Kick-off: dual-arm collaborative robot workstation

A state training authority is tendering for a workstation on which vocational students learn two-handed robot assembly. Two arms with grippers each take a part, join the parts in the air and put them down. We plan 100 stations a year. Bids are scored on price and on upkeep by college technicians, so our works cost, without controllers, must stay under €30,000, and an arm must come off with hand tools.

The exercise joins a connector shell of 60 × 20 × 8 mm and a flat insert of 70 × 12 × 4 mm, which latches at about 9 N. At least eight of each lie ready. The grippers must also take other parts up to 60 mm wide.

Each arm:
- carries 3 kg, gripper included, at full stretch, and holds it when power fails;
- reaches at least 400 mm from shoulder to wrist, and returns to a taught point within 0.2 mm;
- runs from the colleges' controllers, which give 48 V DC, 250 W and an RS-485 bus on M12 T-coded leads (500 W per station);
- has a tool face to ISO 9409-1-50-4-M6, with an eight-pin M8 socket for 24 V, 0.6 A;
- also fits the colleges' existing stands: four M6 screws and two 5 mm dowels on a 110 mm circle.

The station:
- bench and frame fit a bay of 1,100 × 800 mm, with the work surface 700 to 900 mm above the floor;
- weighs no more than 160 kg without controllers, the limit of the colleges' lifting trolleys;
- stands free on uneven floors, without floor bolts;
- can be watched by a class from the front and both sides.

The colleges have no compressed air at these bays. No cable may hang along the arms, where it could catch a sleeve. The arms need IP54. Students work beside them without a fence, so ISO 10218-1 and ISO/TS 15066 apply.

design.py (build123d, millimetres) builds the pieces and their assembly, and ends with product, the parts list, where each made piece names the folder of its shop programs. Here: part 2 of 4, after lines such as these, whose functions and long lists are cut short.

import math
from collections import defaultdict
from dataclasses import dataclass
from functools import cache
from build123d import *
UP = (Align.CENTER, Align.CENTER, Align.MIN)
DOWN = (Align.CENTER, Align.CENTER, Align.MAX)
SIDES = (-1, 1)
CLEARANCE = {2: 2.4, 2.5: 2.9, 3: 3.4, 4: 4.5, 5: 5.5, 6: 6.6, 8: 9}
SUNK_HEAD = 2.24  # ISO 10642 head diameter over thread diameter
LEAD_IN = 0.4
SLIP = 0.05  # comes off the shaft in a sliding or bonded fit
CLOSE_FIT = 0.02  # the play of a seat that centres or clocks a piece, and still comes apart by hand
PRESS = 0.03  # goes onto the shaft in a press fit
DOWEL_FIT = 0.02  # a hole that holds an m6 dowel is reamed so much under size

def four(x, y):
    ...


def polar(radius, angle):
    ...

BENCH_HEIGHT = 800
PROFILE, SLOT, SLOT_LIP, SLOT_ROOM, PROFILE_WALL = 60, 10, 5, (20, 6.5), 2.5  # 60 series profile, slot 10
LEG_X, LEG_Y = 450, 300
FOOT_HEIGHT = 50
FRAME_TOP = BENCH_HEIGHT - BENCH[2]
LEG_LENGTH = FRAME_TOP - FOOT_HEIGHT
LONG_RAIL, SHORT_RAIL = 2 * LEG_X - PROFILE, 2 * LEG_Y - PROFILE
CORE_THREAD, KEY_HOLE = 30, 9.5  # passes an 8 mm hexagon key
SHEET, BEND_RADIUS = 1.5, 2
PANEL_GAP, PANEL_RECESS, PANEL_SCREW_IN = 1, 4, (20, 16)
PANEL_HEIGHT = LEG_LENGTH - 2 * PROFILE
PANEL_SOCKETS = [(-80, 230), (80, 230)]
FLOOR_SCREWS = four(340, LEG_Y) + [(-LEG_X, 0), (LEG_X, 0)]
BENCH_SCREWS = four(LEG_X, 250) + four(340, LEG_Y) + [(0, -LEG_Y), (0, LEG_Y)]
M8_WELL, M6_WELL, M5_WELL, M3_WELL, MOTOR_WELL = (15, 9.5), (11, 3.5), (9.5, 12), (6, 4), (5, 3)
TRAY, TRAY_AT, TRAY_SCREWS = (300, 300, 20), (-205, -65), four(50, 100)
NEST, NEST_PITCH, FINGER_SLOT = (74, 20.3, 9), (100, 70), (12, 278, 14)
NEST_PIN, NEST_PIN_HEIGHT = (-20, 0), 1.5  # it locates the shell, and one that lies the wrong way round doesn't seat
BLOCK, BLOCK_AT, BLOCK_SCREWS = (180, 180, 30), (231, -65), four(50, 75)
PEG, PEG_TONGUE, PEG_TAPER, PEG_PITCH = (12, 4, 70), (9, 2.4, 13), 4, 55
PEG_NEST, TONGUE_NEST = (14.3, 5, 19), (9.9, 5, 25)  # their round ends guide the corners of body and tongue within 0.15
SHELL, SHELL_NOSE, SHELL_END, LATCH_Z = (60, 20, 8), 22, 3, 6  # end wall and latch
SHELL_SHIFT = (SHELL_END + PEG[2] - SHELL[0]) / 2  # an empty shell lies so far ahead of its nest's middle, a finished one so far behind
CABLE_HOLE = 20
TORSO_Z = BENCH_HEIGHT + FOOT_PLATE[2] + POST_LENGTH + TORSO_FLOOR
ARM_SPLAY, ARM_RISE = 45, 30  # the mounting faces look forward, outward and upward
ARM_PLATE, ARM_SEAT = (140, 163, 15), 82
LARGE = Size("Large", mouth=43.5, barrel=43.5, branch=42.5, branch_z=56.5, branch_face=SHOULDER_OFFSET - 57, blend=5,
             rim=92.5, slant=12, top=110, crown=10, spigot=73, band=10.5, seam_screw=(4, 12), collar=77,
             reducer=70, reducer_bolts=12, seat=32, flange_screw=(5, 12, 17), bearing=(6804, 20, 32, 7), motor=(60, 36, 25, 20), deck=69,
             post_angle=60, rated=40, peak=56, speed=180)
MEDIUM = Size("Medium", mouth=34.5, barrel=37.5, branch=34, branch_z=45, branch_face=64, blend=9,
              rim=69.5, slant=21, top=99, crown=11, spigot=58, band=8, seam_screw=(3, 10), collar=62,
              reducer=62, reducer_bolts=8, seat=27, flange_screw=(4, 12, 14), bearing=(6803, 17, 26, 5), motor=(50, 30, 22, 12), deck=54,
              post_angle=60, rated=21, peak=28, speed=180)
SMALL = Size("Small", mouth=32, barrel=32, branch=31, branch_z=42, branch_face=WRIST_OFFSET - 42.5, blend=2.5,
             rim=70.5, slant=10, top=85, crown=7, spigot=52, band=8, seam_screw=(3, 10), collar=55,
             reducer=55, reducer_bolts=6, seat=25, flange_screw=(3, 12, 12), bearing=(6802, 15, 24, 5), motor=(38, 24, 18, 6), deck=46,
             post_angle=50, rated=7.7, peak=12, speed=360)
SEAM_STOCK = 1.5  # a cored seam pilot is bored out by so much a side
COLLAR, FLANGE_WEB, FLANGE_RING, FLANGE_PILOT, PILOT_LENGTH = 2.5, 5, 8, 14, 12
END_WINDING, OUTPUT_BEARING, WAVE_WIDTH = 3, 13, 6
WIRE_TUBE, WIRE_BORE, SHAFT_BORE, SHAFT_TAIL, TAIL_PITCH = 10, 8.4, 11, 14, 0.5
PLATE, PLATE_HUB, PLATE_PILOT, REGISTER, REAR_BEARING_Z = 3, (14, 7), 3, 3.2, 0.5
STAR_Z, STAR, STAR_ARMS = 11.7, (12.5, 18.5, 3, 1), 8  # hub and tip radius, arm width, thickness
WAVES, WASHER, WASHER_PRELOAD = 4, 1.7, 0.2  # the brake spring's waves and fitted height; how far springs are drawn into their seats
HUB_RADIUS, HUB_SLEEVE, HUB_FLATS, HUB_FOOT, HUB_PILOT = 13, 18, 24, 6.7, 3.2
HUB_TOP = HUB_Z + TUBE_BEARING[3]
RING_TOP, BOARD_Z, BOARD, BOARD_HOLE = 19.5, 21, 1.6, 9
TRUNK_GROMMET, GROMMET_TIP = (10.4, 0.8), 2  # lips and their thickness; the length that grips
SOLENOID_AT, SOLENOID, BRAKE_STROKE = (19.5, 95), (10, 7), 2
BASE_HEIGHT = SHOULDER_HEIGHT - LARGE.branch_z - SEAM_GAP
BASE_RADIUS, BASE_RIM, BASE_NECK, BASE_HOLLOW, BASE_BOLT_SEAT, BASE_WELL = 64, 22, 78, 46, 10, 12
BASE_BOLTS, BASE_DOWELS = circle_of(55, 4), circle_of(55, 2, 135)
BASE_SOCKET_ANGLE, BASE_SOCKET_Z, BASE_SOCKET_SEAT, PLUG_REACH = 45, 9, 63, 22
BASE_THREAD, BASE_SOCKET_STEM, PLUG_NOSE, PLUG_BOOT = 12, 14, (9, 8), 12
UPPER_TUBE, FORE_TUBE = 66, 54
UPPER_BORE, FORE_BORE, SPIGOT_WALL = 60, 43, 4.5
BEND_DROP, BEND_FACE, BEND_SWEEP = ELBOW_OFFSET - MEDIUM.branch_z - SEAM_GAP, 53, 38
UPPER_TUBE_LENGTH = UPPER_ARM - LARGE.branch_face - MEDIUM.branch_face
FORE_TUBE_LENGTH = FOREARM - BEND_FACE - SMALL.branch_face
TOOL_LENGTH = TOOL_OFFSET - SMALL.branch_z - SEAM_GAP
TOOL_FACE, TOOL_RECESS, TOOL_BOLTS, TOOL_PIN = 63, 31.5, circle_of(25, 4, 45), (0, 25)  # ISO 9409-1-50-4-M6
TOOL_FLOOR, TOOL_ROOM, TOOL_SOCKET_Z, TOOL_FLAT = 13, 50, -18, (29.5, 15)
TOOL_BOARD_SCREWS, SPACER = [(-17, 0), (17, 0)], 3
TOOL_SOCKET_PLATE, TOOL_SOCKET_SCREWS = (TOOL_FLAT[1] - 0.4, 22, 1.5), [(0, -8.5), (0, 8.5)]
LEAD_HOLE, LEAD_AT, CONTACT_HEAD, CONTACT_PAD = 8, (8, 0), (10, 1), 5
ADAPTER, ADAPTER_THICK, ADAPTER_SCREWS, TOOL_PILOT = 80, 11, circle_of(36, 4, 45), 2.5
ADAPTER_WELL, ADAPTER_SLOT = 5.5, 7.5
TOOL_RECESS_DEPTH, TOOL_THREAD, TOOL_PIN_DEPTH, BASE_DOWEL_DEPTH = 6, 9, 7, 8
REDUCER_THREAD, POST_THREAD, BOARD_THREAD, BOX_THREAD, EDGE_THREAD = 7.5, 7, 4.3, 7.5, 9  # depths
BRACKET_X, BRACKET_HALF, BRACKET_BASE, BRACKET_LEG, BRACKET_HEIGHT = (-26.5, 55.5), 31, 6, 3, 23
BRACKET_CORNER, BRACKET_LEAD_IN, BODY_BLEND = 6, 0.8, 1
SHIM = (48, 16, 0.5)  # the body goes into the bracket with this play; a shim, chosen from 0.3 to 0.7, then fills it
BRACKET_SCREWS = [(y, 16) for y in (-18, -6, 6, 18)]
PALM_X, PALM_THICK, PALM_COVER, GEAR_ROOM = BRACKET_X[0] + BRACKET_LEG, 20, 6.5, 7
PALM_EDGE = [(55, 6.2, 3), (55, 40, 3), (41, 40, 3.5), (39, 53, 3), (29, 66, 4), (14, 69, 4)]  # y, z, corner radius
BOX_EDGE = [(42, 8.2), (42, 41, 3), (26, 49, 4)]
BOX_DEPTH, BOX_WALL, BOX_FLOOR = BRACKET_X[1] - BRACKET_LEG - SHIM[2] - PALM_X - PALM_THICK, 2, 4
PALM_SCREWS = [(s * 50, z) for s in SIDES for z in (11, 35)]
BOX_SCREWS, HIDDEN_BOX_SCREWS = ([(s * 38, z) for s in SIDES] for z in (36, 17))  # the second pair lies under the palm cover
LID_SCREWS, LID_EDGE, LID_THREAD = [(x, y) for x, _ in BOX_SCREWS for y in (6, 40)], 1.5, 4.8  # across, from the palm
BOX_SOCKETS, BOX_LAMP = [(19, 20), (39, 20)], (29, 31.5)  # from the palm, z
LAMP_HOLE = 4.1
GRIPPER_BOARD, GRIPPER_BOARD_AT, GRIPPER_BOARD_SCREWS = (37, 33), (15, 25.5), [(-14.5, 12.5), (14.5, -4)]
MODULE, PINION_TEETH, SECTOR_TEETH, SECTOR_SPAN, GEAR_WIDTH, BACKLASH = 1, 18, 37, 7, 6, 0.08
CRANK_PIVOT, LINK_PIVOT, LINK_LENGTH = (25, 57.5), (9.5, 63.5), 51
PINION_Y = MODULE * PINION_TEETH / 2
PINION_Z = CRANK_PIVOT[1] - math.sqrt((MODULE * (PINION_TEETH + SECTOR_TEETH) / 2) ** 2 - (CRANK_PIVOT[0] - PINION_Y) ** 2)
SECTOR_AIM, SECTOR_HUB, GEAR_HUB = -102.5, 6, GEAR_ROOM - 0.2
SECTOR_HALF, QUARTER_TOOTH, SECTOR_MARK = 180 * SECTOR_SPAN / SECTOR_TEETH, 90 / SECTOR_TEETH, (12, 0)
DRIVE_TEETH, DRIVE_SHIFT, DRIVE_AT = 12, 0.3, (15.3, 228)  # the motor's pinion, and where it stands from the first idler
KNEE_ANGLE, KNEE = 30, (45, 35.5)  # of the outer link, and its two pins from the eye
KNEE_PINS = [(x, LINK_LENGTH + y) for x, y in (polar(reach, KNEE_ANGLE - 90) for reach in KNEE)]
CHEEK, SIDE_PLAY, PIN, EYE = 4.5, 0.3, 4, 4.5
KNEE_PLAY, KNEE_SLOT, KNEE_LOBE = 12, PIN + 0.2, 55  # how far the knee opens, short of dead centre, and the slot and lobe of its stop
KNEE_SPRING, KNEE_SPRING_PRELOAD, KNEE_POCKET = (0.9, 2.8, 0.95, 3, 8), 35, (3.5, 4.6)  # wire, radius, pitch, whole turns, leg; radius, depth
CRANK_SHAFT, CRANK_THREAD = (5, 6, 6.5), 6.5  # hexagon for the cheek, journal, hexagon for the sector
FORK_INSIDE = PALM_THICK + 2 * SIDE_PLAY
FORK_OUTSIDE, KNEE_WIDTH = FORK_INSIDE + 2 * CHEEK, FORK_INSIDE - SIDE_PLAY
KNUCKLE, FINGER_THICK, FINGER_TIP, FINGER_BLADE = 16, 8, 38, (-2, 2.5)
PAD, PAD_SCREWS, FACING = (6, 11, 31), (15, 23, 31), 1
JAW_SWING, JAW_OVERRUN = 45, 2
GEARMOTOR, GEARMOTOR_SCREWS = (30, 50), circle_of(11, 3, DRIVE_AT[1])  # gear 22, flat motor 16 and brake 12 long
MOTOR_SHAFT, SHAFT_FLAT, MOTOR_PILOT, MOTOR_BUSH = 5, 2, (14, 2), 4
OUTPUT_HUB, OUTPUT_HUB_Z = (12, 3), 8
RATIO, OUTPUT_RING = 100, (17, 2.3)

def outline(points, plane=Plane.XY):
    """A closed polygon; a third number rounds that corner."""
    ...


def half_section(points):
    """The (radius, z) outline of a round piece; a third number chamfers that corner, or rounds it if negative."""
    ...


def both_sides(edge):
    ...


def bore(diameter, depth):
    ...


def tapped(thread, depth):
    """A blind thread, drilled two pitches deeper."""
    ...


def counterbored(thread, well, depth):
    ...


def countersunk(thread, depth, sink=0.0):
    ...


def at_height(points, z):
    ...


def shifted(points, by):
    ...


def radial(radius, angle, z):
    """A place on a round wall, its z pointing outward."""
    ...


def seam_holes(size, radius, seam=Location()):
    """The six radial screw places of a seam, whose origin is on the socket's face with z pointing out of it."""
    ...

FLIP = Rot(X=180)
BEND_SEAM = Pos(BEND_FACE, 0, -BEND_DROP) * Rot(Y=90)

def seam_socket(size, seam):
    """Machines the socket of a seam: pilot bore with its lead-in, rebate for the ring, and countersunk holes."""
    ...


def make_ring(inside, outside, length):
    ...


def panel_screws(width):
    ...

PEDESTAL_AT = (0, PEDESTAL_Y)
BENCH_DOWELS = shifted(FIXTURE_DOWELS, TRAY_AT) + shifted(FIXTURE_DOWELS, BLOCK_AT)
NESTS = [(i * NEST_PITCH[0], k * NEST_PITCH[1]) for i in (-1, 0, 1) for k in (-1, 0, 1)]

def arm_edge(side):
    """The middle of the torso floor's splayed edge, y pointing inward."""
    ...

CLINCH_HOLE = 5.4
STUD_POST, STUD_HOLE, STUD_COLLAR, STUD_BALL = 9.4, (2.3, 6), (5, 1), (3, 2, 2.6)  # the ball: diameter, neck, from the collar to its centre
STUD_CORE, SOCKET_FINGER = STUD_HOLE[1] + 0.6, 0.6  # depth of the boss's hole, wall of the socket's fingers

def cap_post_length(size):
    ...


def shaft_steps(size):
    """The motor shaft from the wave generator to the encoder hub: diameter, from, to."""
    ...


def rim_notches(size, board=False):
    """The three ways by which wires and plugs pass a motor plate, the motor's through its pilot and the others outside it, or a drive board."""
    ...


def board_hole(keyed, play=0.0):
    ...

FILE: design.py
def make_drive_board(size):
    with BuildPart() as board:
        with BuildSketch():
            Circle(size.room - 0.7)
            add(board_hole(keyed=size is SMALL), mode=Mode.SUBTRACT)
            with Locations(*size.posts):
                Circle(1.6, mode=Mode.SUBTRACT)
        extrude(amount=BOARD)
        extrude(rim_notches(size, board=True), BOARD, mode=Mode.SUBTRACT)
    return board.part


# Bought units of the joint modules


def reducer_screw_length(size):
    return 30 if size is LARGE else 25


def reducer_face(size):
    return size.seat + 6 - reducer_screw_length(size)


def make_circular_spline(size):
    """The reducer's fixed part: rigid spline and outer ring of the crossed roller bearing."""
    outside, race, face = size.reducer / 2 - 0.01, size.spline + 1.5, reducer_face(size)
    with BuildPart() as ring:
        revolve(half_section([(race, COLLAR + 0.5), (race + 2, COLLAR + 0.5), (race + 2, face), (outside, face), (outside, size.seat, 0.5),
                              (race + 2, size.seat), (race + 2, size.seat - 0.8), (race + 0.6, size.seat - 0.8), (race + 0.6, size.seat),
                              (size.spline, size.seat), (size.spline, size.seat - 7), (race, size.seat - 7),
                              (race, 11.5), (race + 2, 9.5), (race, 7.5)]))
        with Locations(*size.reducer_screws):
            Hole(CLEARANCE[3] / 2)
        with at_height([size.reducer_dowel], size.seat):
            bore(3 + SLIP, 5)
    return ring.part


def make_flexspline(size):
    """The reducer's output: flexible cup, inner ring and rollers of the crossed roller bearing."""
    race, cup = size.spline + 1.47, size.spline - 0.03
    with BuildPart() as output:
        revolve(half_section([(FLANGE_PILOT / 2, COLLAR, 0.5), (race, COLLAR), (race, 7.5), (race + 2, 9.5), (race, 11.5),
                              (race, OUTPUT_BEARING), (11, OUTPUT_BEARING), (11, OUTPUT_BEARING + 1), (cup, OUTPUT_BEARING + 1),
                              (cup, size.seat - 0.5), (cup - 0.5, size.seat - 0.5), (cup - 0.5, OUTPUT_BEARING + 1.5),
                              (11, OUTPUT_BEARING + 1.5), (11, OUTPUT_BEARING + 3), (FLANGE_PILOT / 2, OUTPUT_BEARING + 3)]))
        with at_height(size.flange_screws, COLLAR):
            Hole(size.flange_screw[0] / 2, 9)
        with at_height([size.flange_dowel], COLLAR):
            Hole(1.5 + SLIP / 2, 5)
    return output.part


def make_wave_generator(size):
    """The nose of its hub holds the front bearing's inner ring against the shaft's shoulder."""
    outside, hub, nose, top = size.spline - 0.56, size.wave_seat / 2, size.bearing[1] / 2 + 1.25, size.bearing_z - shaft_steps(size)[0][1]
    with BuildPart() as cam:
        revolve(half_section([(hub, 0), (hub + 3, 0), (hub + 3, 1), (outside, 1), (outside, WAVE_WIDTH - 0.5),
                              (nose, WAVE_WIDTH - 0.5), (nose, top), (hub, top)]))
    return cam.part


def make_stator(size):
    outside, inside, _, stack = size.motor
    with BuildPart() as stator:
        Cylinder((outside - SLIP) / 2, stack, align=UP)
        Hole(inside / 2)
        with Locations((0, 0, -END_WINDING)):
            add(make_ring(inside + 1.5, outside - 2.6, stack + 2 * END_WINDING))
    return stator.part


def make_rotor(size):
    return make_ring(size.motor[2], size.motor[1] - 1, size.motor[3])


def make_bearing_ring(bearing, outer):
    """The balls are drawn as one bead on the inner ring"""
    _, inside, outside, width = bearing
    between = inside + 0.32 * (outside - inside)
    race, seat = between / 2 + 0.03 * outer, (outside if outer else inside) / 2
    with BuildPart() as ring:
        revolve(half_section([(seat, 0), (race, 0), (race, width / 2 - 1), (race + 1, width / 2), (race, width / 2 + 1), (race, width), (seat, width)]))
    return ring.part


def o_ring_bore(size):
    return 2 * size.spline + 4.5


def make_o_ring(size):
    with BuildPart() as ring:
        Torus(o_ring_bore(size) / 2 + 0.5, 0.5)
    return ring.part


def make_wave_spring(size):
    """Its nested turns are drawn as one"""
    thick, angles = math.prod(BRAKE_SPRINGS[size][:2]), range(0, 360, 9)
    rise = WASHER + WASHER_PRELOAD - thick
    with BuildPart() as spring:
        with BuildLine(mode=Mode.PRIVATE):
            rims = [Spline([(*polar(radius, angle), rise * math.sin(math.radians(WAVES * angle / 2)) ** 2) for angle in angles], periodic=True)
                    for radius in (HUB_SLEEVE / 2 + 0.15, STAR[0])]
        add(Solid.extrude(Face.make_surface_from_curves(*[rim.edge() for rim in rims]), (0, 0, thick)))
    return spring.part


def make_solenoid():
    with BuildPart() as coil:
        Cylinder(SOLENOID[0] / 2, SOLENOID[1], align=UP)
        Cylinder(2, PLATE - 0.2, align=DOWN)
        revolve(half_section([(0, 1), (2.03, 1), (2.03, 4 + BRAKE_STROKE), (1.53, 4 + BRAKE_STROKE), (1.53, SOLENOID[1]), (0, SOLENOID[1])]),
                mode=Mode.SUBTRACT)
    return coil.part


def make_brake_pin():
    with BuildPart() as pin:
        revolve(half_section([(0, 1), (2, 1), (2, 4), (1.5, 4), (1.5, SOLENOID[1]), (3, SOLENOID[1]), (3, SOLENOID[1] + 1.2, 0.3), (0, SOLENOID[1] + 1.2)]))
    return pin.part


def hexagon_post(length):
    with BuildPart() as post:
        with BuildSketch():
            RegularPolygon(2.5, 6, major_radius=False)
        extrude(amount=length)
        Cylinder(1.5, 8, align=DOWN)
    return post.part


def make_standoff(length):
    """M3 male-female hexagon post."""
    with BuildPart() as post:
        add(hexagon_post(length))
        with Locations((0, 0, length)):
            bore(3, 8)
    return post.part


def make_socket_post():
    """Its four slit fingers close behind the ball of a stud, with a slope both ways."""
    top, (ball, neck, reach) = cap_post_length(MEDIUM), STUD_BALL
    root, lip, outside = 1.5, neck / 2 + 0.2, ball / 2 + SOCKET_FINGER
    with BuildPart() as post:
        add(hexagon_post(root))
        revolve(half_section([(ball / 2, root), (outside, root), (outside, top), (ball / 2, top), (lip, top - 0.8),
                              (lip, top - reach + 0.9), (ball / 2, top - reach + 0.4)]))
        with Locations(Pos(Z=root), Pos(Z=root) * Rot(Z=90)):
            Box(2 * ball, 0.5, top, align=UP, mode=Mode.SUBTRACT)
    return post.part


def make_ball_stud():
    (collar, thick), (ball, neck, reach) = STUD_COLLAR, STUD_BALL
    with BuildPart() as stud:
        Cylinder(1.45, STUD_HOLE[1], align=DOWN)
        with BuildSketch():
            RegularPolygon(collar / 2, 6, major_radius=False)
        extrude(amount=thick)
        Cylinder(neck / 2, thick + reach, align=UP)
        with Locations((0, 0, thick + reach)):
            Sphere(ball / 2 - 0.01)
    return stud.part


def make_trunk_grommet(grip, neck):
    """Only the tip of its neck grips, so that the trunk is free to twist from there down."""
    (lip, thick), groove, top = TRUNK_GROMMET, BOARD_HOLE / 2 + 0.1, BOARD + neck
    with BuildPart() as grommet:
        revolve(half_section([(2.5, -thick), (lip / 2, -thick, 0.4), (lip / 2, 0), (groove, 0), (groove, BOARD), (lip / 2, BOARD), (lip / 2, BOARD + thick, 0.4),
                              (4, BOARD + thick), (2.8, top, 0.4), (grip / 2, top, -0.4), (grip / 2, top - GROMMET_TIP), (1.8, top - GROMMET_TIP - 0.6)]))
    return grommet.part


def make_output_ring():
    """Its steel hub is pressed on until it meets the inner ring of the tube's bearing."""
    hole, hub, top = WIRE_TUBE / 2, WIRE_TUBE / 2 + 0.75, RING_TOP - HUB_TOP
    with BuildPart() as ring:
        revolve(half_section([(hole, 0), (hub, 0), (hub, top - OUTPUT_RING[1]), (OUTPUT_RING[0] / 2, top - OUTPUT_RING[1]), (OUTPUT_RING[0] / 2, top), (hole, top)]))
    return ring.part


def make_read_head():
    with BuildPart() as head:
        Box(3, 3, 1, align=DOWN)
    return head.part


def make_slip_ring_body():
    with BuildPart() as body:
        Cylinder((WIRE_BORE - SLIP) / 2, 16, align=DOWN)
        bore(4.05, 10)
        with Locations((0, 0, -7.95)):
            bore(6.1, 2.1)
    return body.part


SLIP_RING_HEAD = BOARD_Z + BOARD - RING_TOP


def make_slip_ring_shaft():
    with BuildPart() as shaft:
        revolve(half_section([(0, -10), (3, -10), (3, -8), (2, -8), (2, 1), (0, 1)]))
        extrude(Pos(Z=1) * board_hole(keyed=True, play=0.1), SLIP_RING_HEAD)
    return shaft.part


# Base, links and tool flange

BASE_SOCKET = radial(BASE_SOCKET_SEAT, BASE_SOCKET_ANGLE, BASE_SOCKET_Z)


def make_base():
    neck = LARGE.spigot / 2 - 1
    with BuildPart() as base:
        revolve(half_section([(BASE_HOLLOW, 0, 0.5), (BASE_RADIUS, 0, 0.5), (BASE_RADIUS, BASE_RIM, -30), (LARGE.branch + 0.5, BASE_NECK, -20),
                              (LARGE.branch + 0.5, BASE_HEIGHT), (neck, BASE_HEIGHT), (neck, BASE_NECK), (BASE_HOLLOW, 45)]))
        seam_socket(LARGE, Pos(Z=BASE_HEIGHT))
        with at_height(BASE_BOLTS, BASE_NECK):
            counterbored(6, (BASE_WELL, BASE_NECK - BASE_BOLT_SEAT), BASE_NECK)
        with BuildSketch(Plane.XY.offset(BASE_RIM + 2)):  # the wells open outward and leave no feather edge
            for x, y in BASE_BOLTS:
                SlotCenterPoint((1.2 * x, 1.2 * y), (x, y), BASE_WELL)
        extrude(amount=BASE_NECK, mode=Mode.SUBTRACT)
        with Locations(*BASE_DOWELS):
            Hole(2.5 + SLIP / 2, BASE_DOWEL_DEPTH)
        with Locations(BASE_SOCKET):
            bore(BASE_THREAD, 20)
            Cylinder(BASE_THREAD / 2 + 2, 2, align=UP, mode=Mode.SUBTRACT)
    return base.part


def tube_seams(length):
    return Location(), Pos(Z=length) * FLIP


def make_link_tube(diameter, hole, length, near, far):
    """A tube that flares to a collar and a spigot at each end."""
    outside, inside = diameter / 2, hole / 2
    ends = []
    for size in (near, far):
        spigot, throat = (size.spigot - SLIP) / 2, min(size.spigot / 2 - SPIGOT_WALL, inside)
        flare = size.branch - outside
        points = [(inside, 10 + inside - throat), (throat, 10)] if throat < inside else []
        ends.append(points + [(throat, -size.band, LEAD_IN), (spigot, -size.band, 0.6), (spigot, 0), (size.branch, 0),
                              (size.branch, 6, -4), (outside, 8 + flare, -6)])
    with BuildPart() as tube:
        revolve(half_section(ends[0] + [(r, length - z, *corner) for r, z, *corner in reversed(ends[1])]))
        for size, seam in zip((near, far), tube_seams(length)):
            with Locations(*seam_holes(size, size.spigot / 2, seam)):
                bore(size.seam_screw[0], 8)
    return tube.part


def make_upper_arm_tube():
    return make_link_tube(UPPER_TUBE, UPPER_BORE, UPPER_TUBE_LENGTH, LARGE, MEDIUM)


def make_forearm_tube():
    return make_link_tube(FORE_TUBE, FORE_BORE, FORE_TUBE_LENGTH, SMALL, SMALL)


def bend_body(first, last, stock=0.0):
    """A quarter bend whose radius tapers from first to last, with its two straight ends."""
    centre = Pos(BEND_SWEEP, 0, BEND_SWEEP - BEND_DROP)
    with BuildPart() as bend:
        for step in range(9):
            share = step / 8
            with BuildSketch(Plane(centre * Rot(Y=-90 * share) * Pos(X=-BEND_SWEEP))):
                Circle(first + (last - first) * share * share * (3 - 2 * share))
        loft()
        extrude(bend.faces().filter_by(Plane.XY)[0], BEND_DROP - BEND_SWEEP + stock)
        extrude(bend.faces().filter_by(Plane.YZ)[0], BEND_FACE - BEND_SWEEP + stock)
    return bend.part


BEND_BORES = (MEDIUM.spigot / 2 - SEAM_STOCK, SMALL.spigot / 2 - SEAM_STOCK)


def make_forearm_bend():
    with BuildPart() as bend:
        add(bend_body(MEDIUM.branch, SMALL.branch))
        add(bend_body(*BEND_BORES, 1), mode=Mode.SUBTRACT)
        seam_socket(MEDIUM, Location())
        seam_socket(SMALL, BEND_SEAM)
    return bend.part


TOOL_SEAM = Pos(Z=-TOOL_LENGTH) * FLIP
TOOL_SOCKET = radial(TOOL_FLAT[0], 90, TOOL_SOCKET_Z)


def make_tool_flange():
    with BuildPart() as flange:
        revolve(half_section([(0, -TOOL_RECESS_DEPTH), (TOOL_RECESS / 2, -TOOL_RECESS_DEPTH), (TOOL_RECESS / 2, 0, 0.5), (TOOL_FACE / 2, 0, 0.5),
                              (TOOL_FACE / 2, -TOOL_LENGTH), (TOOL_ROOM / 2, -TOOL_LENGTH), (TOOL_ROOM / 2, -TOOL_FLOOR), (0, -TOOL_FLOOR)]))
        seam_socket(SMALL, TOOL_SEAM)
        with Locations(*TOOL_BOLTS):
            tapped(6, TOOL_THREAD)
        with Locations(TOOL_PIN):
            bore(6, TOOL_PIN_DEPTH)
        with Locations(LEAD_AT):
            Hole(LEAD_HOLE / 2)
        with Locations(*[Pos(x, y, -TOOL_FLOOR) * FLIP for x, y in TOOL_BOARD_SCREWS]):
            tapped(2.5, BOARD_THREAD)
        with Locations(TOOL_SOCKET):
            bore(8, 6)
            Box(TOOL_FLAT[1], 30, 3, align=UP, mode=Mode.SUBTRACT)
            with Locations(*TOOL_SOCKET_SCREWS):
                bore(2, 8)
    return flange.part


def adapter_disc():
    """Pilot toward the arm and centring recess toward the gripper, ISO 9409-1-50-4-M6."""
    pilot, floor = (TOOL_RECESS - SLIP) / 2, ADAPTER_THICK - TOOL_RECESS_DEPTH
    return half_section([(0, -TOOL_PILOT), (pilot, -TOOL_PILOT, 0.5), (pilot, 0), (ADAPTER / 2, 0), (ADAPTER / 2, ADAPTER_THICK),
                         (TOOL_RECESS / 2, ADAPTER_THICK, 0.5), (TOOL_RECESS / 2, floor), (0, floor)])


def make_adapter_plate():
    with BuildPart() as plate:
        revolve(adapter_disc())
        with at_height(TOOL_BOLTS, ADAPTER_THICK):
            counterbored(6, (M6_WELL[0], ADAPTER_WELL), ADAPTER_THICK)
        with Locations(TOOL_PIN):
            Hole((6 - DOWEL_FIT) / 2)
        with Locations(*[Pos(x, y) * FLIP for x, y in ADAPTER_SCREWS]):
            counterbored(3, M3_WELL, ADAPTER_THICK)
        with Locations(LEAD_AT):
            Hole(LEAD_HOLE / 2 + 0.5)
    return plate.part


def make_adapter_base():
    with BuildPart() as plate:
        revolve(adapter_disc())
        with Locations(*TOOL_BOLTS):
            Hole(3)
        with BuildSketch():  # the recess centres the gripper, and the pin in its radial slot only clocks it
            with Locations(TOOL_PIN):
                SlotOverall(ADAPTER_SLOT, 6 + SLIP, rotation=90)
        extrude(amount=ADAPTER_THICK, mode=Mode.SUBTRACT)
        with Locations(*ADAPTER_SCREWS):
            Hole(1.5)
        with Locations(LEAD_AT):
            Hole(LEAD_HOLE / 2)
    return plate.part


# Gripper. Its flat pieces are drawn in the plane of the linkage: x across the jaws, y toward the fingertips.

BRACKET_SCREW_PLACES = [Pos(x, y, z) * Rot(Y=90 * s) for s, x in zip(SIDES, BRACKET_X) for y, z in BRACKET_SCREWS]


def make_gripper_bracket():
    left, right = BRACKET_X
    with BuildPart() as bracket:
        extrude(outline(both_sides([(BRACKET_HALF, 0), (BRACKET_HALF, BRACKET_HEIGHT, BRACKET_CORNER)]), Plane.YZ.offset(left)), right - left)
        with Locations(((left + right) / 2, 0, BRACKET_BASE)):
            Box(right - left - 2 * BRACKET_LEG, 2 * BRACKET_HALF, BRACKET_HEIGHT, align=UP, mode=Mode.SUBTRACT)
        fillet(bracket.edges().filter_by(Axis.Y).group_by(Axis.Z)[0], BODY_BLEND)
        mouth = (right - left) / 2 - BRACKET_LEG
        flare = both_sides([(mouth, BRACKET_HEIGHT - BRACKET_LEAD_IN), (mouth + BRACKET_LEAD_IN, BRACKET_HEIGHT)])
        extrude(outline(shifted(flare, ((left + right) / 2, 0)), Plane.XZ), BRACKET_HALF, both=True, mode=Mode.SUBTRACT)
        Cylinder((TOOL_RECESS - SLIP) / 2, TOOL_PILOT, align=DOWN)
        chamfer(bracket.edges().group_by(Axis.Z)[0], 0.5)
        with at_height(TOOL_BOLTS, BRACKET_BASE):
            counterbored(6, M6_WELL, BRACKET_BASE)
        with Locations(TOOL_PIN):
            Hole((6 - DOWEL_FIT) / 2)
        with Locations(LEAD_AT):
            Hole(LEAD_HOLE / 2 + 0.5)
        with Locations(*BRACKET_SCREW_PLACES):
            countersunk(3, BRACKET_LEG)
    return bracket.part


def make_bracket_shim():
    with BuildPart() as shim:
        with BuildSketch():
            with Locations((0, BRACKET_BASE + SHIM[1] / 2)):
                RectangleRounded(*SHIM[:2], 2)
            with Locations(*BRACKET_SCREWS):
                Circle(CLEARANCE[3] / 2 + 0.3, mode=Mode.SUBTRACT)
        extrude(amount=SHIM[2])
    return shim.part


def pair(point):
    return [(-point[0], point[1]), point]


PINIONS = pair((PINION_Y, PINION_Z))
BUSH_WALL, PIN_SEAT = 1.5, PIN - DOWEL_FIT
MOTOR_AT = shifted([polar(*DRIVE_AT)], PINIONS[0])[0]
MOTOR_SCREWS = shifted(GEARMOTOR_SCREWS, MOTOR_AT)


def make_palm_cover():
    with BuildPart() as cover:
        extrude(outline(both_sides(PALM_EDGE)), PALM_COVER)
        fillet(cover.edges().group_by(Axis.Z)[0], BODY_BLEND)
        with Locations(*pair(CRANK_PIVOT)):
            Hole(CRANK_SHAFT[1] / 2 + BUSH_WALL)
        with Locations(*PINIONS):
            Hole(PIN / 2 + BUSH_WALL)
        with Locations(*pair(LINK_PIVOT)):
            Hole(PIN / 2)
        with Locations(*BRACKET_SCREWS):
            Hole(1.5)
        with Locations(*[Pos(x, y) * FLIP for x, y in PALM_SCREWS + BOX_SCREWS]):
            countersunk(3, PALM_COVER)
        with at_height([MOTOR_AT], PALM_COVER):
            bore(MOTOR_SHAFT + 2 * BUSH_WALL, MOTOR_BUSH + 0.5)
    return cover.part


def gear_room():
    """Just past full opening a sector's flank lands flat on the wall; the wall's inner end is relieved for the sector's root."""
    reach, stop = MODULE * (SECTOR_TEETH / 2 + 1) + 1, 360 + SECTOR_AIM - QUARTER_TOOTH - SECTOR_HALF - JAW_SWING - JAW_OVERRUN
    with BuildSketch() as room:
        with Locations(CRANK_PIVOT):
            Circle(reach)
            Polygon((0, 0), *[polar(2 * reach, a) for a in (stop, 215, 255, 302)], align=None, mode=Mode.INTERSECT)
            Circle(SECTOR_HUB + 0.6)
            with Locations(polar(SECTOR_HUB + 1.5, stop - 4)):
                Circle(2.6)
        with Locations(PINIONS[1]):
            Circle(PINION_Y + 2.5)
        mirror(about=Plane.YZ)
        with Locations((0, PINION_Z + 10)):
            Rectangle(2 * PINION_Y + 4, 24)
        with Locations(MOTOR_AT):
            Circle(GEARMOTOR[0] / 2 - 1)
            with Locations(polar(GEARMOTOR[0] / 2 - 1.5, DRIVE_AT[1] - 120)):
                Circle(4)
        offset(amount=-2.2, kind=Kind.ARC)
        offset(amount=2.2, kind=Kind.ARC)
    return room.sketch


def make_palm():
    thick = PALM_THICK - PALM_COVER
    with BuildPart() as palm:
        extrude(outline(both_sides(PALM_EDGE)), thick)
        fillet(palm.edges().group_by(Axis.Z)[-1], BODY_BLEND)
        extrude(gear_room(), GEAR_ROOM, dir=(0, 0, 1), mode=Mode.SUBTRACT)
        with Locations(*pair(CRANK_PIVOT)):
            Hole(CRANK_SHAFT[1] / 2 + BUSH_WALL)
        with Locations(*PINIONS):
            Hole(PIN / 2 + BUSH_WALL)
        with Locations(*pair(LINK_PIVOT)):
            Hole(PIN_SEAT / 2)
        with Locations(*PALM_SCREWS):
            Hole(1.5)
        with Locations(*BOX_SCREWS):
            Hole(CLEARANCE[3] / 2)
        with Locations(*[Pos(x, y, GEAR_ROOM) * FLIP for x, y in MOTOR_SCREWS]):
            counterbored(2.5, MOTOR_WELL, thick)
        with at_height([MOTOR_AT], thick):
            counterbored(MOTOR_SHAFT, (MOTOR_PILOT[0], MOTOR_PILOT[1] + 0.2), thick)
        with Locations(*[Pos(x, y) * FLIP for x, y in HIDDEN_BOX_SCREWS]):
            counterbored(3, M3_WELL, thick)
    return palm.part


BOX_PORTS = [Pos(BOX_EDGE[0][0], y, z) * Rot(Y=90) for z, y in (*BOX_SOCKETS, BOX_LAMP)]
BOX_LID = Pos(0, BOX_EDGE[0][1]) * Rot(X=90)
LID_CONTACT, CONTACT_REACH = (0, LEAD_AT[0] - PALM_X - PALM_THICK), BOX_EDGE[0][1] + TOOL_RECESS_DEPTH - CONTACT_HEAD[1]
BOX_BOARD = Pos(*GRIPPER_BOARD_AT, BOX_DEPTH - BOX_FLOOR - SPACER) * FLIP
BOX_BOARD_SCREWS = [BOX_BOARD * Pos(x, y) for x, y in GRIPPER_BOARD_SCREWS]


def make_drive_box_lid():
    with BuildPart() as lid:
        Box(2 * BOX_EDGE[0][0], BOX_DEPTH - 0.4, BOX_WALL, align=UP)
        fillet(lid.edges().group_by(Axis.Z)[-1].filter_by(Axis.Y), LID_EDGE)
        with Locations((0, -BOX_DEPTH / 2, BOX_WALL)):
            with Locations(*LID_SCREWS):
                countersunk(2, BOX_WALL)
            with Locations(LID_CONTACT):
                bore(LEAD_HOLE, BOX_WALL)
    return lid.part


def box_room():
    """Open toward the palm and the lid."""
    side, bottom = BOX_SCREWS[-1][0] - 3, BOX_EDGE[-1][1] - BOX_WALL
    return outline(both_sides([(side, 0, 6.5), (side, bottom - 5, 6.5), (side - 9.5, bottom, 6.5)]))


def make_drive_box():
    with BuildPart() as box:
        extrude(outline(both_sides(BOX_EDGE)), BOX_DEPTH)
        fillet(box.edges().group_by(Axis.Z)[-1].sort_by(Axis.Y)[1:], BODY_BLEND)
        extrude(box_room(), BOX_DEPTH - BOX_FLOOR, mode=Mode.SUBTRACT)
        with Locations(*[Pos(x, y) * FLIP for x, y in BOX_SCREWS + HIDDEN_BOX_SCREWS]):
            tapped(3, BOX_THREAD)
        with Locations(*[BOX_LID * Pos(x, y) for x, y in LID_SCREWS]):
            tapped(2, LID_THREAD)
        with Locations(*BRACKET_SCREWS):
            Hole(1.5)
        with Locations(*BOX_BOARD_SCREWS):
            Hole(1.25)
        with Locations(*BOX_PORTS[:2]):
            bore(8, 10)
        with Locations(BOX_PORTS[2]):
            bore(LAMP_HOLE, 10)
    return box.part


def gear_sketch(teeth, shift=0):
    """Involute spur teeth, 20 degrees, with one tooth centred on +x."""
    pitch = MODULE * teeth / 2
    base, root, tip = pitch * math.cos(math.radians(20)), pitch - (1.25 - shift) * MODULE, pitch + (1 + shift) * MODULE

    def half_tooth(radius):
        roll, at_pitch = math.acos(min(base / radius, 1)), math.radians(20)
        thick = MODULE * (math.pi / 2 + 2 * shift * math.tan(at_pitch)) - BACKLASH
        return math.degrees(thick / (2 * pitch) + math.tan(at_pitch) - at_pitch - math.tan(roll) + roll)

    with BuildSketch() as tooth:
        with BuildLine():
            flanks = [[polar(r, s * half_tooth(r)) for r in (base, pitch + shift * MODULE, tip)] for s in SIDES]
            for flank in flanks:
                ThreePointArc(*flank)
            Line(flanks[0][2], flanks[1][2])
            Polyline(flanks[0][0], *[polar(root - 1, s * half_tooth(base)) for s in SIDES], flanks[1][0])
        make_face()
    with BuildSketch() as gear:
        Circle(root)
        with PolarLocations(0, teeth):
            add(tooth.sketch)
    return gear.sketch


def flatted():
    """The section of the gearmotor's shaft, its flat toward +y."""
    with BuildSketch() as section:
        Circle(MOTOR_SHAFT / 2)
        with Locations((0, SHAFT_FLAT)):
            Rectangle(MOTOR_SHAFT, MOTOR_SHAFT, align=(Align.CENTER, Align.MIN), mode=Mode.SUBTRACT)
    return section.sketch

def make_pinion(driven):
    """The gearmotor's pinion sits on a flat; an idler is one piece with its two ground journals."""
    with BuildPart() as pinion:
        extrude(gear_sketch(DRIVE_TEETH, DRIVE_SHIFT) if driven else gear_sketch(PINION_TEETH), GEAR_WIDTH / 2, both=True)
        Cylinder((MOTOR_SHAFT if driven else PIN) / 2 + BUSH_WALL - 0.1, GEAR_HUB)
        if driven:
            extrude(flatted(), GEAR_HUB, both=True, mode=Mode.SUBTRACT)
        else:
            add(Pos(Z=-PALM_THICK / 2) * make_pin(PIN - SLIP, PALM_THICK))
    return pinion.part


def sector_blank():
    tip, half = MODULE * (SECTOR_TEETH / 2 + 1), SECTOR_HALF
    with BuildSketch() as blank:
        Circle(tip)
        Polygon((0, 0), polar(2 * tip, -half), polar(2 * tip, half), align=None, mode=Mode.INTERSECT)
        Circle(SECTOR_HUB)
        fillet([v for v in blank.vertices() if 0 < v.X < SECTOR_HUB], 3.5)
    return blank.sketch


def hexagon(flats, turn=0):
    with BuildSketch() as section:
        RegularPolygon(flats / 2, 6, major_radius=False, rotation=turn)
    return section.sketch


def make_sector():
    """Its hexagon stands a quarter tooth off, so that it times the second finger when turned over; a dimple marks one face."""
    with BuildPart() as sector:
        extrude(gear_sketch(SECTOR_TEETH), GEAR_WIDTH / 2, both=True)
        extrude(sector_blank(), GEAR_WIDTH / 2, both=True, mode=Mode.INTERSECT)
        extrude(hexagon(CRANK_SHAFT[2], -QUARTER_TOOTH), GEAR_WIDTH, both=True, mode=Mode.SUBTRACT)
        with at_height([SECTOR_MARK], GEAR_WIDTH / 2):
            bore(2, 0.5)
    return sector.part


CRANK_END = FORK_OUTSIDE / 2 - 0.2


def crank_shaft_blank():
    journal, seat = (CRANK_SHAFT[1] - SLIP) / 2, CRANK_SHAFT[2] / 2 + 0.45
    steps = [(0, CRANK_END), (journal, CRANK_END, 0.6), (journal, GEAR_HUB / 2), (seat, GEAR_HUB / 2, LEAD_IN)]
    with BuildPart() as blank:
        revolve(half_section(steps + [(r, -z, *corner) for r, z, *corner in reversed(steps)]))
    return blank.part


def make_crank_shaft():
    """Three hexagons in line clock the sector and both cheeks."""
    with BuildPart() as shaft:
        extrude(hexagon(CRANK_SHAFT[0] - SLIP), CRANK_END, both=True)
        Cylinder(CRANK_SHAFT[1] / 2, FORK_INSIDE)
        extrude(hexagon(CRANK_SHAFT[2] + PRESS), GEAR_HUB / 2, both=True)
        add(crank_shaft_blank(), mode=Mode.INTERSECT)
        with Locations(Pos(Z=CRANK_END), FLIP * Pos(Z=CRANK_END)):
            tapped(3, CRANK_THREAD)
    return shaft.part


def make_crank_cheek():
    knee, nose = KNEE_PINS
    with BuildPart() as cheek:
        with BuildSketch():
            Polygon((0, 0), knee, nose, align=None)
            offset(amount=EYE + 0.5)
            add(hexagon(CRANK_SHAFT[0], SECTOR_AIM), mode=Mode.SUBTRACT)
            with Locations(*KNEE_PINS):
                Circle(PIN_SEAT / 2, mode=Mode.SUBTRACT)
        extrude(amount=CHEEK)
    return cheek.part


KNEE_AT, KNEE_ARM, OUTER_LINK_STEP, INNER_LINK_STEP = (0, -KNEE[0]), KNEE[0] - KNEE[1], 29, 21
OUTER_LINK_WINDOWS = [(0, 25, FINGER_THICK + SIDE_PLAY), (-23.5, 12, FINGER_THICK + SIDE_PLAY)]  # middle, length, width
INNER_LINK_WINDOWS = [(0, 46, FORK_INSIDE), (LINK_LENGTH, 28, FINGER_THICK + SIDE_PLAY)]


def link_windows(windows):
    with BuildSketch() as sketch:
        for middle, length, width in windows:
            with Locations((middle, 0)):
                RectangleRounded(length, width, 3.1)
    return sketch.sketch


def knee_lobe(margin):
    with BuildSketch() as lobe:
        Polygon(*shifted([(0, 0), polar(KNEE_ARM, 90), polar(KNEE_ARM, 90 + KNEE_LOBE)], KNEE_AT), align=None)
        offset(amount=margin)
    return lobe.sketch


def knee_slot():
    slack = math.degrees((KNEE_SLOT - PIN) / 2 / KNEE_ARM)
    with BuildSketch() as slot:
        with BuildLine(mode=Mode.PRIVATE):
            arc = CenterArc(KNEE_AT, KNEE_ARM, 90 + slack, KNEE_PLAY - 2 * slack)
        SlotArc(arc, KNEE_SLOT)
    return slot.sketch


def knee_spring_path():
    """Where the coil starts, how far it winds, and its second leg. The first leg bears on the pocket's wall, the second on the stop pin."""
    wire, radius, _, turns, leg = KNEE_SPRING
    first = 180 + KNEE_LOBE + math.degrees(math.asin((KNEE_POCKET[0] - wire / 2) / math.hypot(radius, leg)) - math.atan2(radius, leg))
    last = math.degrees(math.asin((radius + (PIN + wire) / 2) / KNEE_ARM))
    return first, 360 * turns + (last - first) % 360, KNEE_ARM


def knee_spring_line():
    wire, radius, pitch, _, leg = KNEE_SPRING
    first, wound, second_leg = knee_spring_path()
    coil = Pos(Z=wire / 2) * Rot(Z=first) * Edge.make_helix(pitch, pitch * wound / 360, radius)
    legs = Vector(polar(leg, first - 90)), Vector(polar(second_leg, first + wound + 90))
    return [Edge.make_line(coil @ 0 + legs[0], coil @ 0), coil, Edge.make_line(coil @ 1, coil @ 1 + legs[1])]


def make_knee_spring():
    line = knee_spring_line()
    with BuildPart() as spring:
        with BuildSketch(Plane(line[0] @ 0, z_dir=line[0] % 0)):
            Circle(KNEE_SPRING[0] / 2)
        sweep(path=Wire(line))
    return spring.part


def make_outer_link():
    """Sprung against the stop pin, it keeps the pads parallel. Work that meets the inner link opens the knee, and the finger curls round it."""
    with BuildPart() as link:
        with BuildSketch() as sketch:
            SlotCenterPoint((0, -KNEE[0] / 2), (0, 0), 2 * EYE)
            add(knee_lobe(EYE))
            fillet(sketch.vertices().sort_by_distance((-EYE, EYE / 2 - KNEE[1]))[0], 3.1)
            Circle(PIN_SEAT / 2, mode=Mode.SUBTRACT)
            with Locations(KNEE_AT):
                Circle((PIN + SLIP) / 2, mode=Mode.SUBTRACT)
            add(knee_slot(), mode=Mode.SUBTRACT)
        extrude(amount=KNEE_WIDTH / 2, both=True)
        extrude(Pos(Z=KNEE_WIDTH / 2) * knee_lobe(KNEE_POCKET[0]), KNEE_POCKET[1], dir=(0, 0, -1), mode=Mode.SUBTRACT)
        with BuildSketch(Plane.YZ):
            with Locations(*[(0, s * (KNUCKLE / 2 + 5)) for s in SIDES]):
                Rectangle(2 * OUTER_LINK_STEP, 10)
            add(link_windows(OUTER_LINK_WINDOWS))
        extrude(amount=10, both=True, mode=Mode.SUBTRACT)
    return link.part


def make_inner_link():
    with BuildPart() as link:
        with BuildSketch():
            SlotCenterPoint((0, LINK_LENGTH / 2), (0, 0), 2 * EYE + 2)
            Circle((PIN + SLIP) / 2, mode=Mode.SUBTRACT)
            with Locations((0, LINK_LENGTH)):
                Circle(PIN_SEAT / 2, mode=Mode.SUBTRACT)
        extrude(amount=FORK_OUTSIDE / 2, both=True)
        with BuildSketch(Plane.YZ):
            with Locations(*[(LINK_LENGTH, s * (KNUCKLE / 2 + 5)) for s in SIDES]):
                Rectangle(2 * INNER_LINK_STEP, 10)
            add(link_windows(INNER_LINK_WINDOWS))
        extrude(amount=10, both=True, mode=Mode.SUBTRACT)
    return link.part


FINGER_HEEL = (CRANK_PIVOT[0] - LINK_PIVOT[0], CRANK_PIVOT[1] - LINK_PIVOT[1])
PAD_SCREW_PLACES = [Pos(FINGER_BLADE[1], y) * Rot(Y=90) for y in PAD_SCREWS]


def make_finger():
    face, back = FINGER_BLADE
    with BuildPart() as finger:
        with BuildSketch() as sketch:
            SlotCenterPoint((FINGER_HEEL[0] / 2, FINGER_HEEL[1] / 2), (0, 0), 2 * EYE)
            add(outline([(face, 0), (back, 0), (back, FINGER_TIP, 2), (face, FINGER_TIP)]))
            fillet([v for v in sketch.vertices() if 2 < v.Y < 6 and min(abs(v.X - face), abs(v.X - back)) < 0.01], 3.1)
            with Locations((0, 0), FINGER_HEEL):
                Circle((PIN + SLIP) / 2, mode=Mode.SUBTRACT)
        extrude(amount=FINGER_THICK / 2, both=True)
        with Locations(*PAD_SCREW_PLACES):
            countersunk(2.5, back - face)
    return finger.part


def make_finger_pad():
    with BuildPart() as pad:
        with Locations((FINGER_BLADE[0], FINGER_TIP)):
            Box(PAD[0], PAD[2], PAD[1], align=(Align.MAX, Align.MAX, Align.CENTER))
        with Locations(*PAD_SCREW_PLACES):
            Hole(1.25)
    return pad.part


def make_pad_facing():
    with BuildPart() as facing:
        with BuildSketch():
            with Locations((0, FINGER_TIP - PAD[2] / 2)):
                RectangleRounded(*PAD[1:], 0.5)
            with Locations(*[(0, y) for y in PAD_SCREWS]):
                Circle(1.25, mode=Mode.SUBTRACT)
        extrude(amount=FACING)
    return facing.part


def make_tool_board():
    with BuildPart() as board:
        with BuildSketch():
            Circle(TOOL_ROOM / 2 - 1)
            with Locations((0, -17)):
                Rectangle(TOOL_ROOM, 20, align=(Align.CENTER, Align.MAX), mode=Mode.SUBTRACT)
            with Locations(LEAD_AT):
                Circle(LEAD_HOLE / 2, mode=Mode.SUBTRACT)
            with Locations(*TOOL_BOARD_SCREWS):
                Circle(1.35, mode=Mode.SUBTRACT)
        extrude(amount=BOARD)
    return board.part


def make_gripper_board():
    with BuildPart() as board:
        with BuildSketch():
            RectangleRounded(*GRIPPER_BOARD, 5.5)
            with Locations(*GRIPPER_BOARD_SCREWS):
                Circle(1.35, mode=Mode.SUBTRACT)
        extrude(amount=BOARD)
    return board.part


# Other bought parts


def make_gearmotor():
    with BuildPart() as case:
        Cylinder(GEARMOTOR[0] / 2, GEARMOTOR[1], align=UP)
        Cylinder((MOTOR_PILOT[0] - CLOSE_FIT) / 2, MOTOR_PILOT[1], align=DOWN)
        Hole(MOTOR_SHAFT / 2 + 0.02, OUTPUT_HUB_Z)
        with Locations((0, 0, OUTPUT_HUB_Z - 0.05)):
            Cylinder(OUTPUT_HUB[0] / 2 + 0.5, OUTPUT_HUB[1] + 0.1, align=UP, mode=Mode.SUBTRACT)
        with Locations(*GEARMOTOR_SCREWS):
            Hole(1.25, 6)
    return case.part


def make_pin(diameter, length):
    with BuildPart() as pin:
        Cylinder(diameter / 2, length, align=UP)
        chamfer(pin.edges().filter_by(GeomType.CIRCLE), 0.3)
    return pin.part


def make_gearmotor_shaft():
    tip = PALM_COVER - MOTOR_BUSH
    with BuildPart() as shaft:
        add(Pos(Z=tip) * make_pin(MOTOR_SHAFT - CLOSE_FIT, PALM_THICK + OUTPUT_HUB_Z + 1 - tip))
        with Locations((0, 0, PALM_THICK + OUTPUT_HUB_Z)):
            Cylinder(OUTPUT_HUB[0] / 2, OUTPUT_HUB[1], align=UP)
        with Locations((0, SHAFT_FLAT - CLOSE_FIT / 2)):
            Box(MOTOR_SHAFT, MOTOR_SHAFT, PALM_COVER + GEAR_ROOM, align=(Align.CENTER, Align.MIN, Align.MIN), mode=Mode.SUBTRACT)
    return shaft.part


CAP_HEADS = {2: 3.8, 2.5: 4.5, 3: 5.5, 4: 7, 5: 8.5, 6: 10, 8: 13}
BUTTON_HEADS = {3: 5.7, 4: 7.6, 6: 10.5, 8: 14, 12: 19}


def make_screw(head, thread, length):
    """A cap, button, wafer or countersunk screw with a hexagon socket."""
    shank = [(0, -length), (0.4 * thread, -length), (thread / 2, 0.1 * thread - length)]
    if head == "Cap":
        top, rim = thread, CAP_HEADS[thread] / 2
        crown = [(thread / 2, 0), (rim, 0), (rim, top, 0.1 * thread)]
    elif head == "Button":
        top, rim = min(0.55 * thread, 5.5), BUTTON_HEADS[thread] / 2
        crown = [(thread / 2, 0), (rim, 0), (rim, 0.15 * top), (0.8 * rim, 0.6 * top), (0.45 * rim, top)]
    elif head == "Wafer":
        top, rim = 0.3 * thread, thread + 0.5
        crown = [(thread / 2, 0), (rim, 0), (rim, top, 0.3)]
    else:
        top, rim = 0, SUNK_HEAD * thread / 2
        crown = [(thread / 2, thread / 2 - rim), (rim, 0)]
    with BuildPart() as screw:
        revolve(half_section(shank + crown + [(0, top)]))
        with BuildSketch(Plane.XY.offset(top)):
            RegularPolygon(0.3 * thread, 6, major_radius=False)
        extrude(amount=-0.35 * thread, mode=Mode.SUBTRACT)
    return screw.part


def make_connector_screw():
    with BuildPart() as screw:
        add(make_screw("Button", 12, CORE_THREAD))
        add(Pos(Z=-SLOT_LIP) * make_ring(SLOT - 0.4, 13, SLOT_LIP), mode=Mode.SUBTRACT)
    return screw.part


def make_slot_nut():
    with BuildPart() as nut:
        Box(20, SLOT_ROOM[0] - 1.5, SLOT_ROOM[1] - 0.5, align=DOWN)
        Box(20, SLOT - 0.4, SLOT_LIP - 1, align=UP)
        Hole(4)
    return nut.part


PANEL_FACE = PROFILE / 2 - PANEL_RECESS - SHEET


def make_panel_block():
    """Its sprung hammer foot clamps the lips of the slot; z points to the panel."""
    with BuildPart() as block:
        with Locations((0, 0, PANEL_FACE)):
            Box(20, PANEL_SCREW_IN[1] + 8, PANEL_FACE + 10, align=(Align.CENTER, Align.MIN, Align.MAX))
        Box(9, SLOT_LIP, SLOT - 0.1, align=(Align.CENTER, Align.MAX, Align.CENTER))
        with Locations((0, -SLOT_LIP)):
            Box(9, 3, SLOT_ROOM[0] - 2, align=(Align.CENTER, Align.MAX, Align.CENTER))
        with Locations((0, PANEL_SCREW_IN[1], PANEL_FACE)):
            bore(4, 10)
    return block.part


def make_levelling_foot():
    with BuildPart() as foot:
        revolve(half_section([(0, 0), (30, 0), (30, 6), (12, 18), (6, 18), (6, FOOT_HEIGHT + 24), (0, FOOT_HEIGHT + 24)]))
        with BuildSketch(Plane.XY.offset(FOOT_HEIGHT)):
            RegularPolygon(9.5, 6, major_radius=False)
        extrude(amount=-10)
    return foot.part


def make_round_socket(thread, stem):
    """A panel socket to IEC 61076-2: hexagon on the wall, coupling nose above, fixing thread below."""
    with BuildPart() as socket:
        with BuildSketch():
            RegularPolygon(0.625 * thread, 6, major_radius=False)
        extrude(amount=2.5)
        Cylinder(thread / 2, 9, align=UP)
        Cylinder(thread / 2, stem, align=DOWN)
        with Locations((0, 0, 9)):
            bore(thread - 2.4, 5)
    return socket.part


def make_gripper_socket():
    with BuildPart() as socket:
        revolve(half_section([(0, -6), (4, -6), (4, 0), (5.5, 0), (5.5, 2.5, 0.5), (4, 2.5), (4, 9, 0.3), (2.8, 9), (2.8, 4), (0, 4)]))
        Box(10, 12, 20, mode=Mode.INTERSECT)
    return socket.part


def make_tool_socket():
    with BuildPart() as socket:
        with BuildSketch():
            RectangleRounded(TOOL_SOCKET_PLATE[0] - 1, 12, 3)
        extrude(amount=7, taper=4)
        fillet(socket.edges().group_by(Axis.Z)[-1], 1)
        Box(*TOOL_SOCKET_PLATE, align=UP)
        with at_height(TOOL_SOCKET_SCREWS, TOOL_SOCKET_PLATE[2]):
            countersunk(2, TOOL_SOCKET_PLATE[2])
        Cylinder(4, 13.5, align=UP)
        Cylinder(4 - SLIP, 4, align=DOWN)
        with Locations((0, 0, 13.5)):
            bore(5.6, 5)
    return socket.part


def make_socket_nut():
    with BuildPart() as nut:
        with BuildSketch():
            RegularPolygon(8, 6, major_radius=False)
            Circle(6, mode=Mode.SUBTRACT)
        extrude(amount=3)
    return nut.part


def make_base_socket():
    stem, (nose, depth) = BASE_THREAD / 2, PLUG_NOSE
    with BuildPart() as socket:
        revolve(half_section([(0, -BASE_SOCKET_STEM), (stem, -BASE_SOCKET_STEM), (stem, 0), (stem + 1, 0), (stem + 1, 1.5, 0.4), (nose / 2, 1.5, 0.4),
                              (nose / 2, 2.55 - depth), (nose / 2 + 0.5, 2.55 - depth), (nose / 2 + 0.5, -depth), (0, -depth)]))
    return socket.part


def make_base_plug():
    """Its slit nose latches in the socket's groove; a pull on the sleeve draws the latches in."""
    nose, depth = (PLUG_NOSE[0] - SLIP) / 2, PLUG_NOSE[1] - 0.5
    with BuildPart() as plug:
        revolve(half_section([(0, 1.5), (nose - 0.4, 1.5), (nose - 0.4, -depth), (nose, -depth), (nose + 0.35, 1.5 - depth), (nose + 0.35, 2 - depth),
                              (nose, 2 - depth), (nose, 1.5), (6, 1.5), (6, PLUG_REACH + 6, -3), (0, PLUG_REACH + 6)]))
        with PolarLocations(0, 3):
            Box(BASE_THREAD, 0.5, depth, align=DOWN, mode=Mode.SUBTRACT)
        with Locations(Pos(Z=PLUG_REACH) * Rot(Y=90)):
            Cylinder(4, PLUG_BOOT, align=UP)
    return plug.part


BASE_CABLE = 6.2


def make_grommet():
    with BuildPart() as grommet:
        revolve(half_section([(BASE_CABLE / 2, 2), (CABLE_HOLE / 2 + 3, 2), (CABLE_HOLE / 2 + 3, 0), (CABLE_HOLE / 2 + 0.2, 0),
                              (CABLE_HOLE / 2 + 0.2, -8, 1), (BASE_CABLE / 2, -8)]))
    return grommet.part


def make_contact(length, pins=0):
    """A round contact block under its head; its spring pins are drawn as pressed in."""
    with BuildPart() as contact:
        Cylinder(CONTACT_HEAD[0] / 2, CONTACT_HEAD[1], align=UP)
        Cylinder(LEAD_HOLE / 2 - SLIP, length - bool(pins), align=DOWN)
        for ring in range(pins):
            with Locations((*polar(ring + 0.3 * bool(ring), 120 * ring), -length)):
                Cylinder(0.4, 1, align=UP)
    return contact.part


def make_clinch_nut():
    with BuildPart() as nut:
        Cylinder(3.95, 2, align=UP)
        Cylinder(CLINCH_HOLE / 2, 0.9, align=DOWN)
        Hole(2)
    return nut.part


def make_lamp():
    with BuildPart() as lamp:
        revolve(half_section([(0, -8), (2, -8), (2, 0), (2.4, 0), (2.4, 1.5, -1.2), (0, 1.5)]))
    return lamp.part


# Putting it together: every copy gets its place, its body and its step.
# Screws, standoffs, encoder hubs and sockets of arms and grippers are pre-coated with threadlocker; the caps' screws have a nylon patch.

places, bodies = defaultdict(list), defaultdict(list)
joins, joints, couples, loops, stops, springs, drives, tools, harnesses = [], [], [], [], [], [], [], [], []


def point(place, *xyz):
    return [round(v, 3) for v in (place * Pos(*xyz)).position]


def way(place, *xyz):
    return [round(v, 6) for v in (place * Pos(*xyz)).position - place.position]


def copy_of(piece, place, body):
    places[piece].append(place)
    bodies[body].append(name := f"{piece}-{len(places[piece])}")
    return name


def join(how, base, *others):
    joins.extend([other, base, how] for other in others)


def hinge(name, on, moves, place, **more):
    joints.append({"name": name, "type": "hinge", "on": on, "moves": moves, "at": point(place, 0, 0, 0), "axis": way(place, 0, 0, 1), **more})


ABOVE, BELOW = (0, 0, 1), (0, 0, -1)


class Steps(list):
    """The order of one sub-assembly. Directions are those of the piece that is put."""

    def __init__(self, name=""):
        super().__init__()
        self.name = name

    def put(self, piece, place, body, side=ABOVE, travel=40):
        return self.put_unit([(piece, place, body)], side, travel)[0]

    def put_unit(self, parts, side=ABOVE, travel=40):
        names = [copy_of(*part) for part in parts]
        self.append({"put": names, "from": way(parts[0][1], *side), "travel": travel})
        return names

    def put_all(self, piece, spots, body, side=ABOVE, travel=40):
        return self.put_unit([(piece, spot, body) for spot in spots], side, travel)

    def put_group(self, group, place, side=ABOVE, travel=40):
        self.append({"group": group.name, "steps": list(group)})
        self.append({"put": ["@" + group.name], "from": way(place, *side), "travel": travel})
        return "@" + group.name


def spots(place, points, z=0, turn=Location()):
    return [place * Pos(x, y, z) * turn for x, y in points]


def build_rail(steps, facing, upper):
    """One rail with its connector screws, slot nuts and panel blocks, slid down the legs' slots."""
    long = facing % 180 == 0
    length, distance = (LONG_RAIL, LEG_Y) if long else (SHORT_RAIL, LEG_X)
    wall = Rot(Z=facing) * Pos(0, -distance, FOOT_HEIGHT + LEG_LENGTH / 2) * Rot(X=90)
    edge = wall * Rot(Z=180 * upper) * Pos(0, -PANEL_HEIGHT / 2)
    axis = edge * Pos(0, -PROFILE / 2) * Rot(Y=90)
    group = Steps(f"{'upper' if upper else 'lower'} rail {facing // 90 + 1}")
    rail = group.put("Long rail" if long else "Short rail", axis, "frame")
    for x in sorted(x for x, y in panel_screws(length) if y < 0):
        join("clamp", rail, group.put("Panel block", edge * Pos(x, 0), "frame", (1, 0, 0), length))
    for x, y in sorted(((Rot(Z=-facing) * Pos(*p)).position.X, (Rot(Z=-facing) * Pos(*p)).position.Y) for p in (BENCH_SCREWS if upper else FLOOR_SCREWS)):
        if abs(y + distance) < 1:
            height = Pos(Z=FRAME_TOP - SLOT_LIP) if upper else Pos(Z=FOOT_HEIGHT + SLOT_LIP) * FLIP
            group.put("Slot nut", Rot(Z=facing) * Pos(x, y) * height, "frame", (1, 0, 0), length)
    for end in (Location(), FLIP):
        group.put("Connector screw", axis * end * Pos(Z=length / 2 + SLOT_LIP), "frame")
    steps.put_group(group, Location(), travel=LEG_LENGTH)
    return wall * Pos(Z=PANEL_FACE), length


def build_cabinet(steps):
    frame = Steps("cabinet frame")
    frame.put_all("Leg", spots(Location(), four(LEG_X, LEG_Y), FOOT_HEIGHT), "frame")
    walls = [build_rail(frame, facing, upper) for upper in (False, True) for facing in (0, 90, 180, 270)][:4]
    frame.put("Floor panel", Pos(Z=FOOT_HEIGHT - SHEET), "frame", BELOW, 20)
    frame.put_all("Button screw M8x12", spots(Location(), FLOOR_SCREWS, FOOT_HEIGHT - SHEET, FLIP), "frame", travel=20)
    frame.put_all("Levelling foot", spots(Location(), four(LEG_X, LEG_Y)), "frame", BELOW)
    steps.put_group(frame, Location())
    top = steps.put("Benchtop", Pos(Z=BENCH_HEIGHT), "frame")
    steps.put_all("Cap screw M8x16", spots(Location(), BENCH_SCREWS, BENCH_HEIGHT - M8_WELL[1]), "frame")
    return top, walls


def close_cabinet(steps, walls):
    sockets = []
    for piece, (wall, width) in zip(("Rear panel", "Side panel", "Side panel", "Front panel"), (walls[2], walls[1], walls[3], walls[0])):
        steps.put(piece, wall, "frame")
        steps.put_all("Button screw M4x8", spots(wall, panel_screws(width), SHEET), "frame")
        if piece == "Rear panel":
            for spot in spots(wall, PANEL_SOCKETS, SHEET):
                sockets.append((steps.put("Controller socket", spot, "frame"), spot))
                steps.put("Socket nut", spot * Pos(Z=-SHEET) * FLIP, "frame")
    return sockets


def build_fixtures(steps, benchtop):
    tray, block = Pos(*TRAY_AT, BENCH_HEIGHT + TRAY[2]), Pos(*BLOCK_AT, BENCH_HEIGHT + BLOCK[2])
    filled = [(i, k) for i in (-1, 0, 1) for k in (-1, 0, 1) if (i, k) != (1, -1)]
    join("press", benchtop, *steps.put_all("Dowel 5x16", spots(Location(), BENCH_DOWELS, BENCH_HEIGHT - 10), "frame"))
    tray_copy, block_copy = steps.put("Tray", tray, "frame"), steps.put("Peg block", block, "frame")
    join("press", tray_copy, *steps.put_all("Dowel 3x8", spots(tray, shifted(NESTS, NEST_PIN), NEST_PIN_HEIGHT - NEST[2] - 8), "frame"))
    steps.put_all("Cap screw M5x20", spots(tray, TRAY_SCREWS, -M5_WELL[1]), "frame")
    steps.put_all("Cap screw M5x30", spots(block, BLOCK_SCREWS, -M5_WELL[1]), "frame", travel=50)
    nests = [(i * NEST_PITCH[0] + SHELL_SHIFT, k * NEST_PITCH[1]) for i, k in filled]
    join("rests", tray_copy, *steps.put_all("Shell", spots(tray, nests, SHELL[2] / 2 - NEST[2]), "frame"))
    join("rests", block_copy, *steps.put_all("Peg", spots(block, [(i * PEG_PITCH, k * PEG_PITCH) for i, k in filled], -TONGUE_NEST[2]), "frame"))


PEDESTAL, TORSO = Pos(*PEDESTAL_AT, BENCH_HEIGHT), Pos(*PEDESTAL_AT, TORSO_Z)


def arm_seat(side):
    return TORSO * arm_edge(side) * Rot(X=90 - ARM_RISE) * Pos(0, ARM_SEAT)
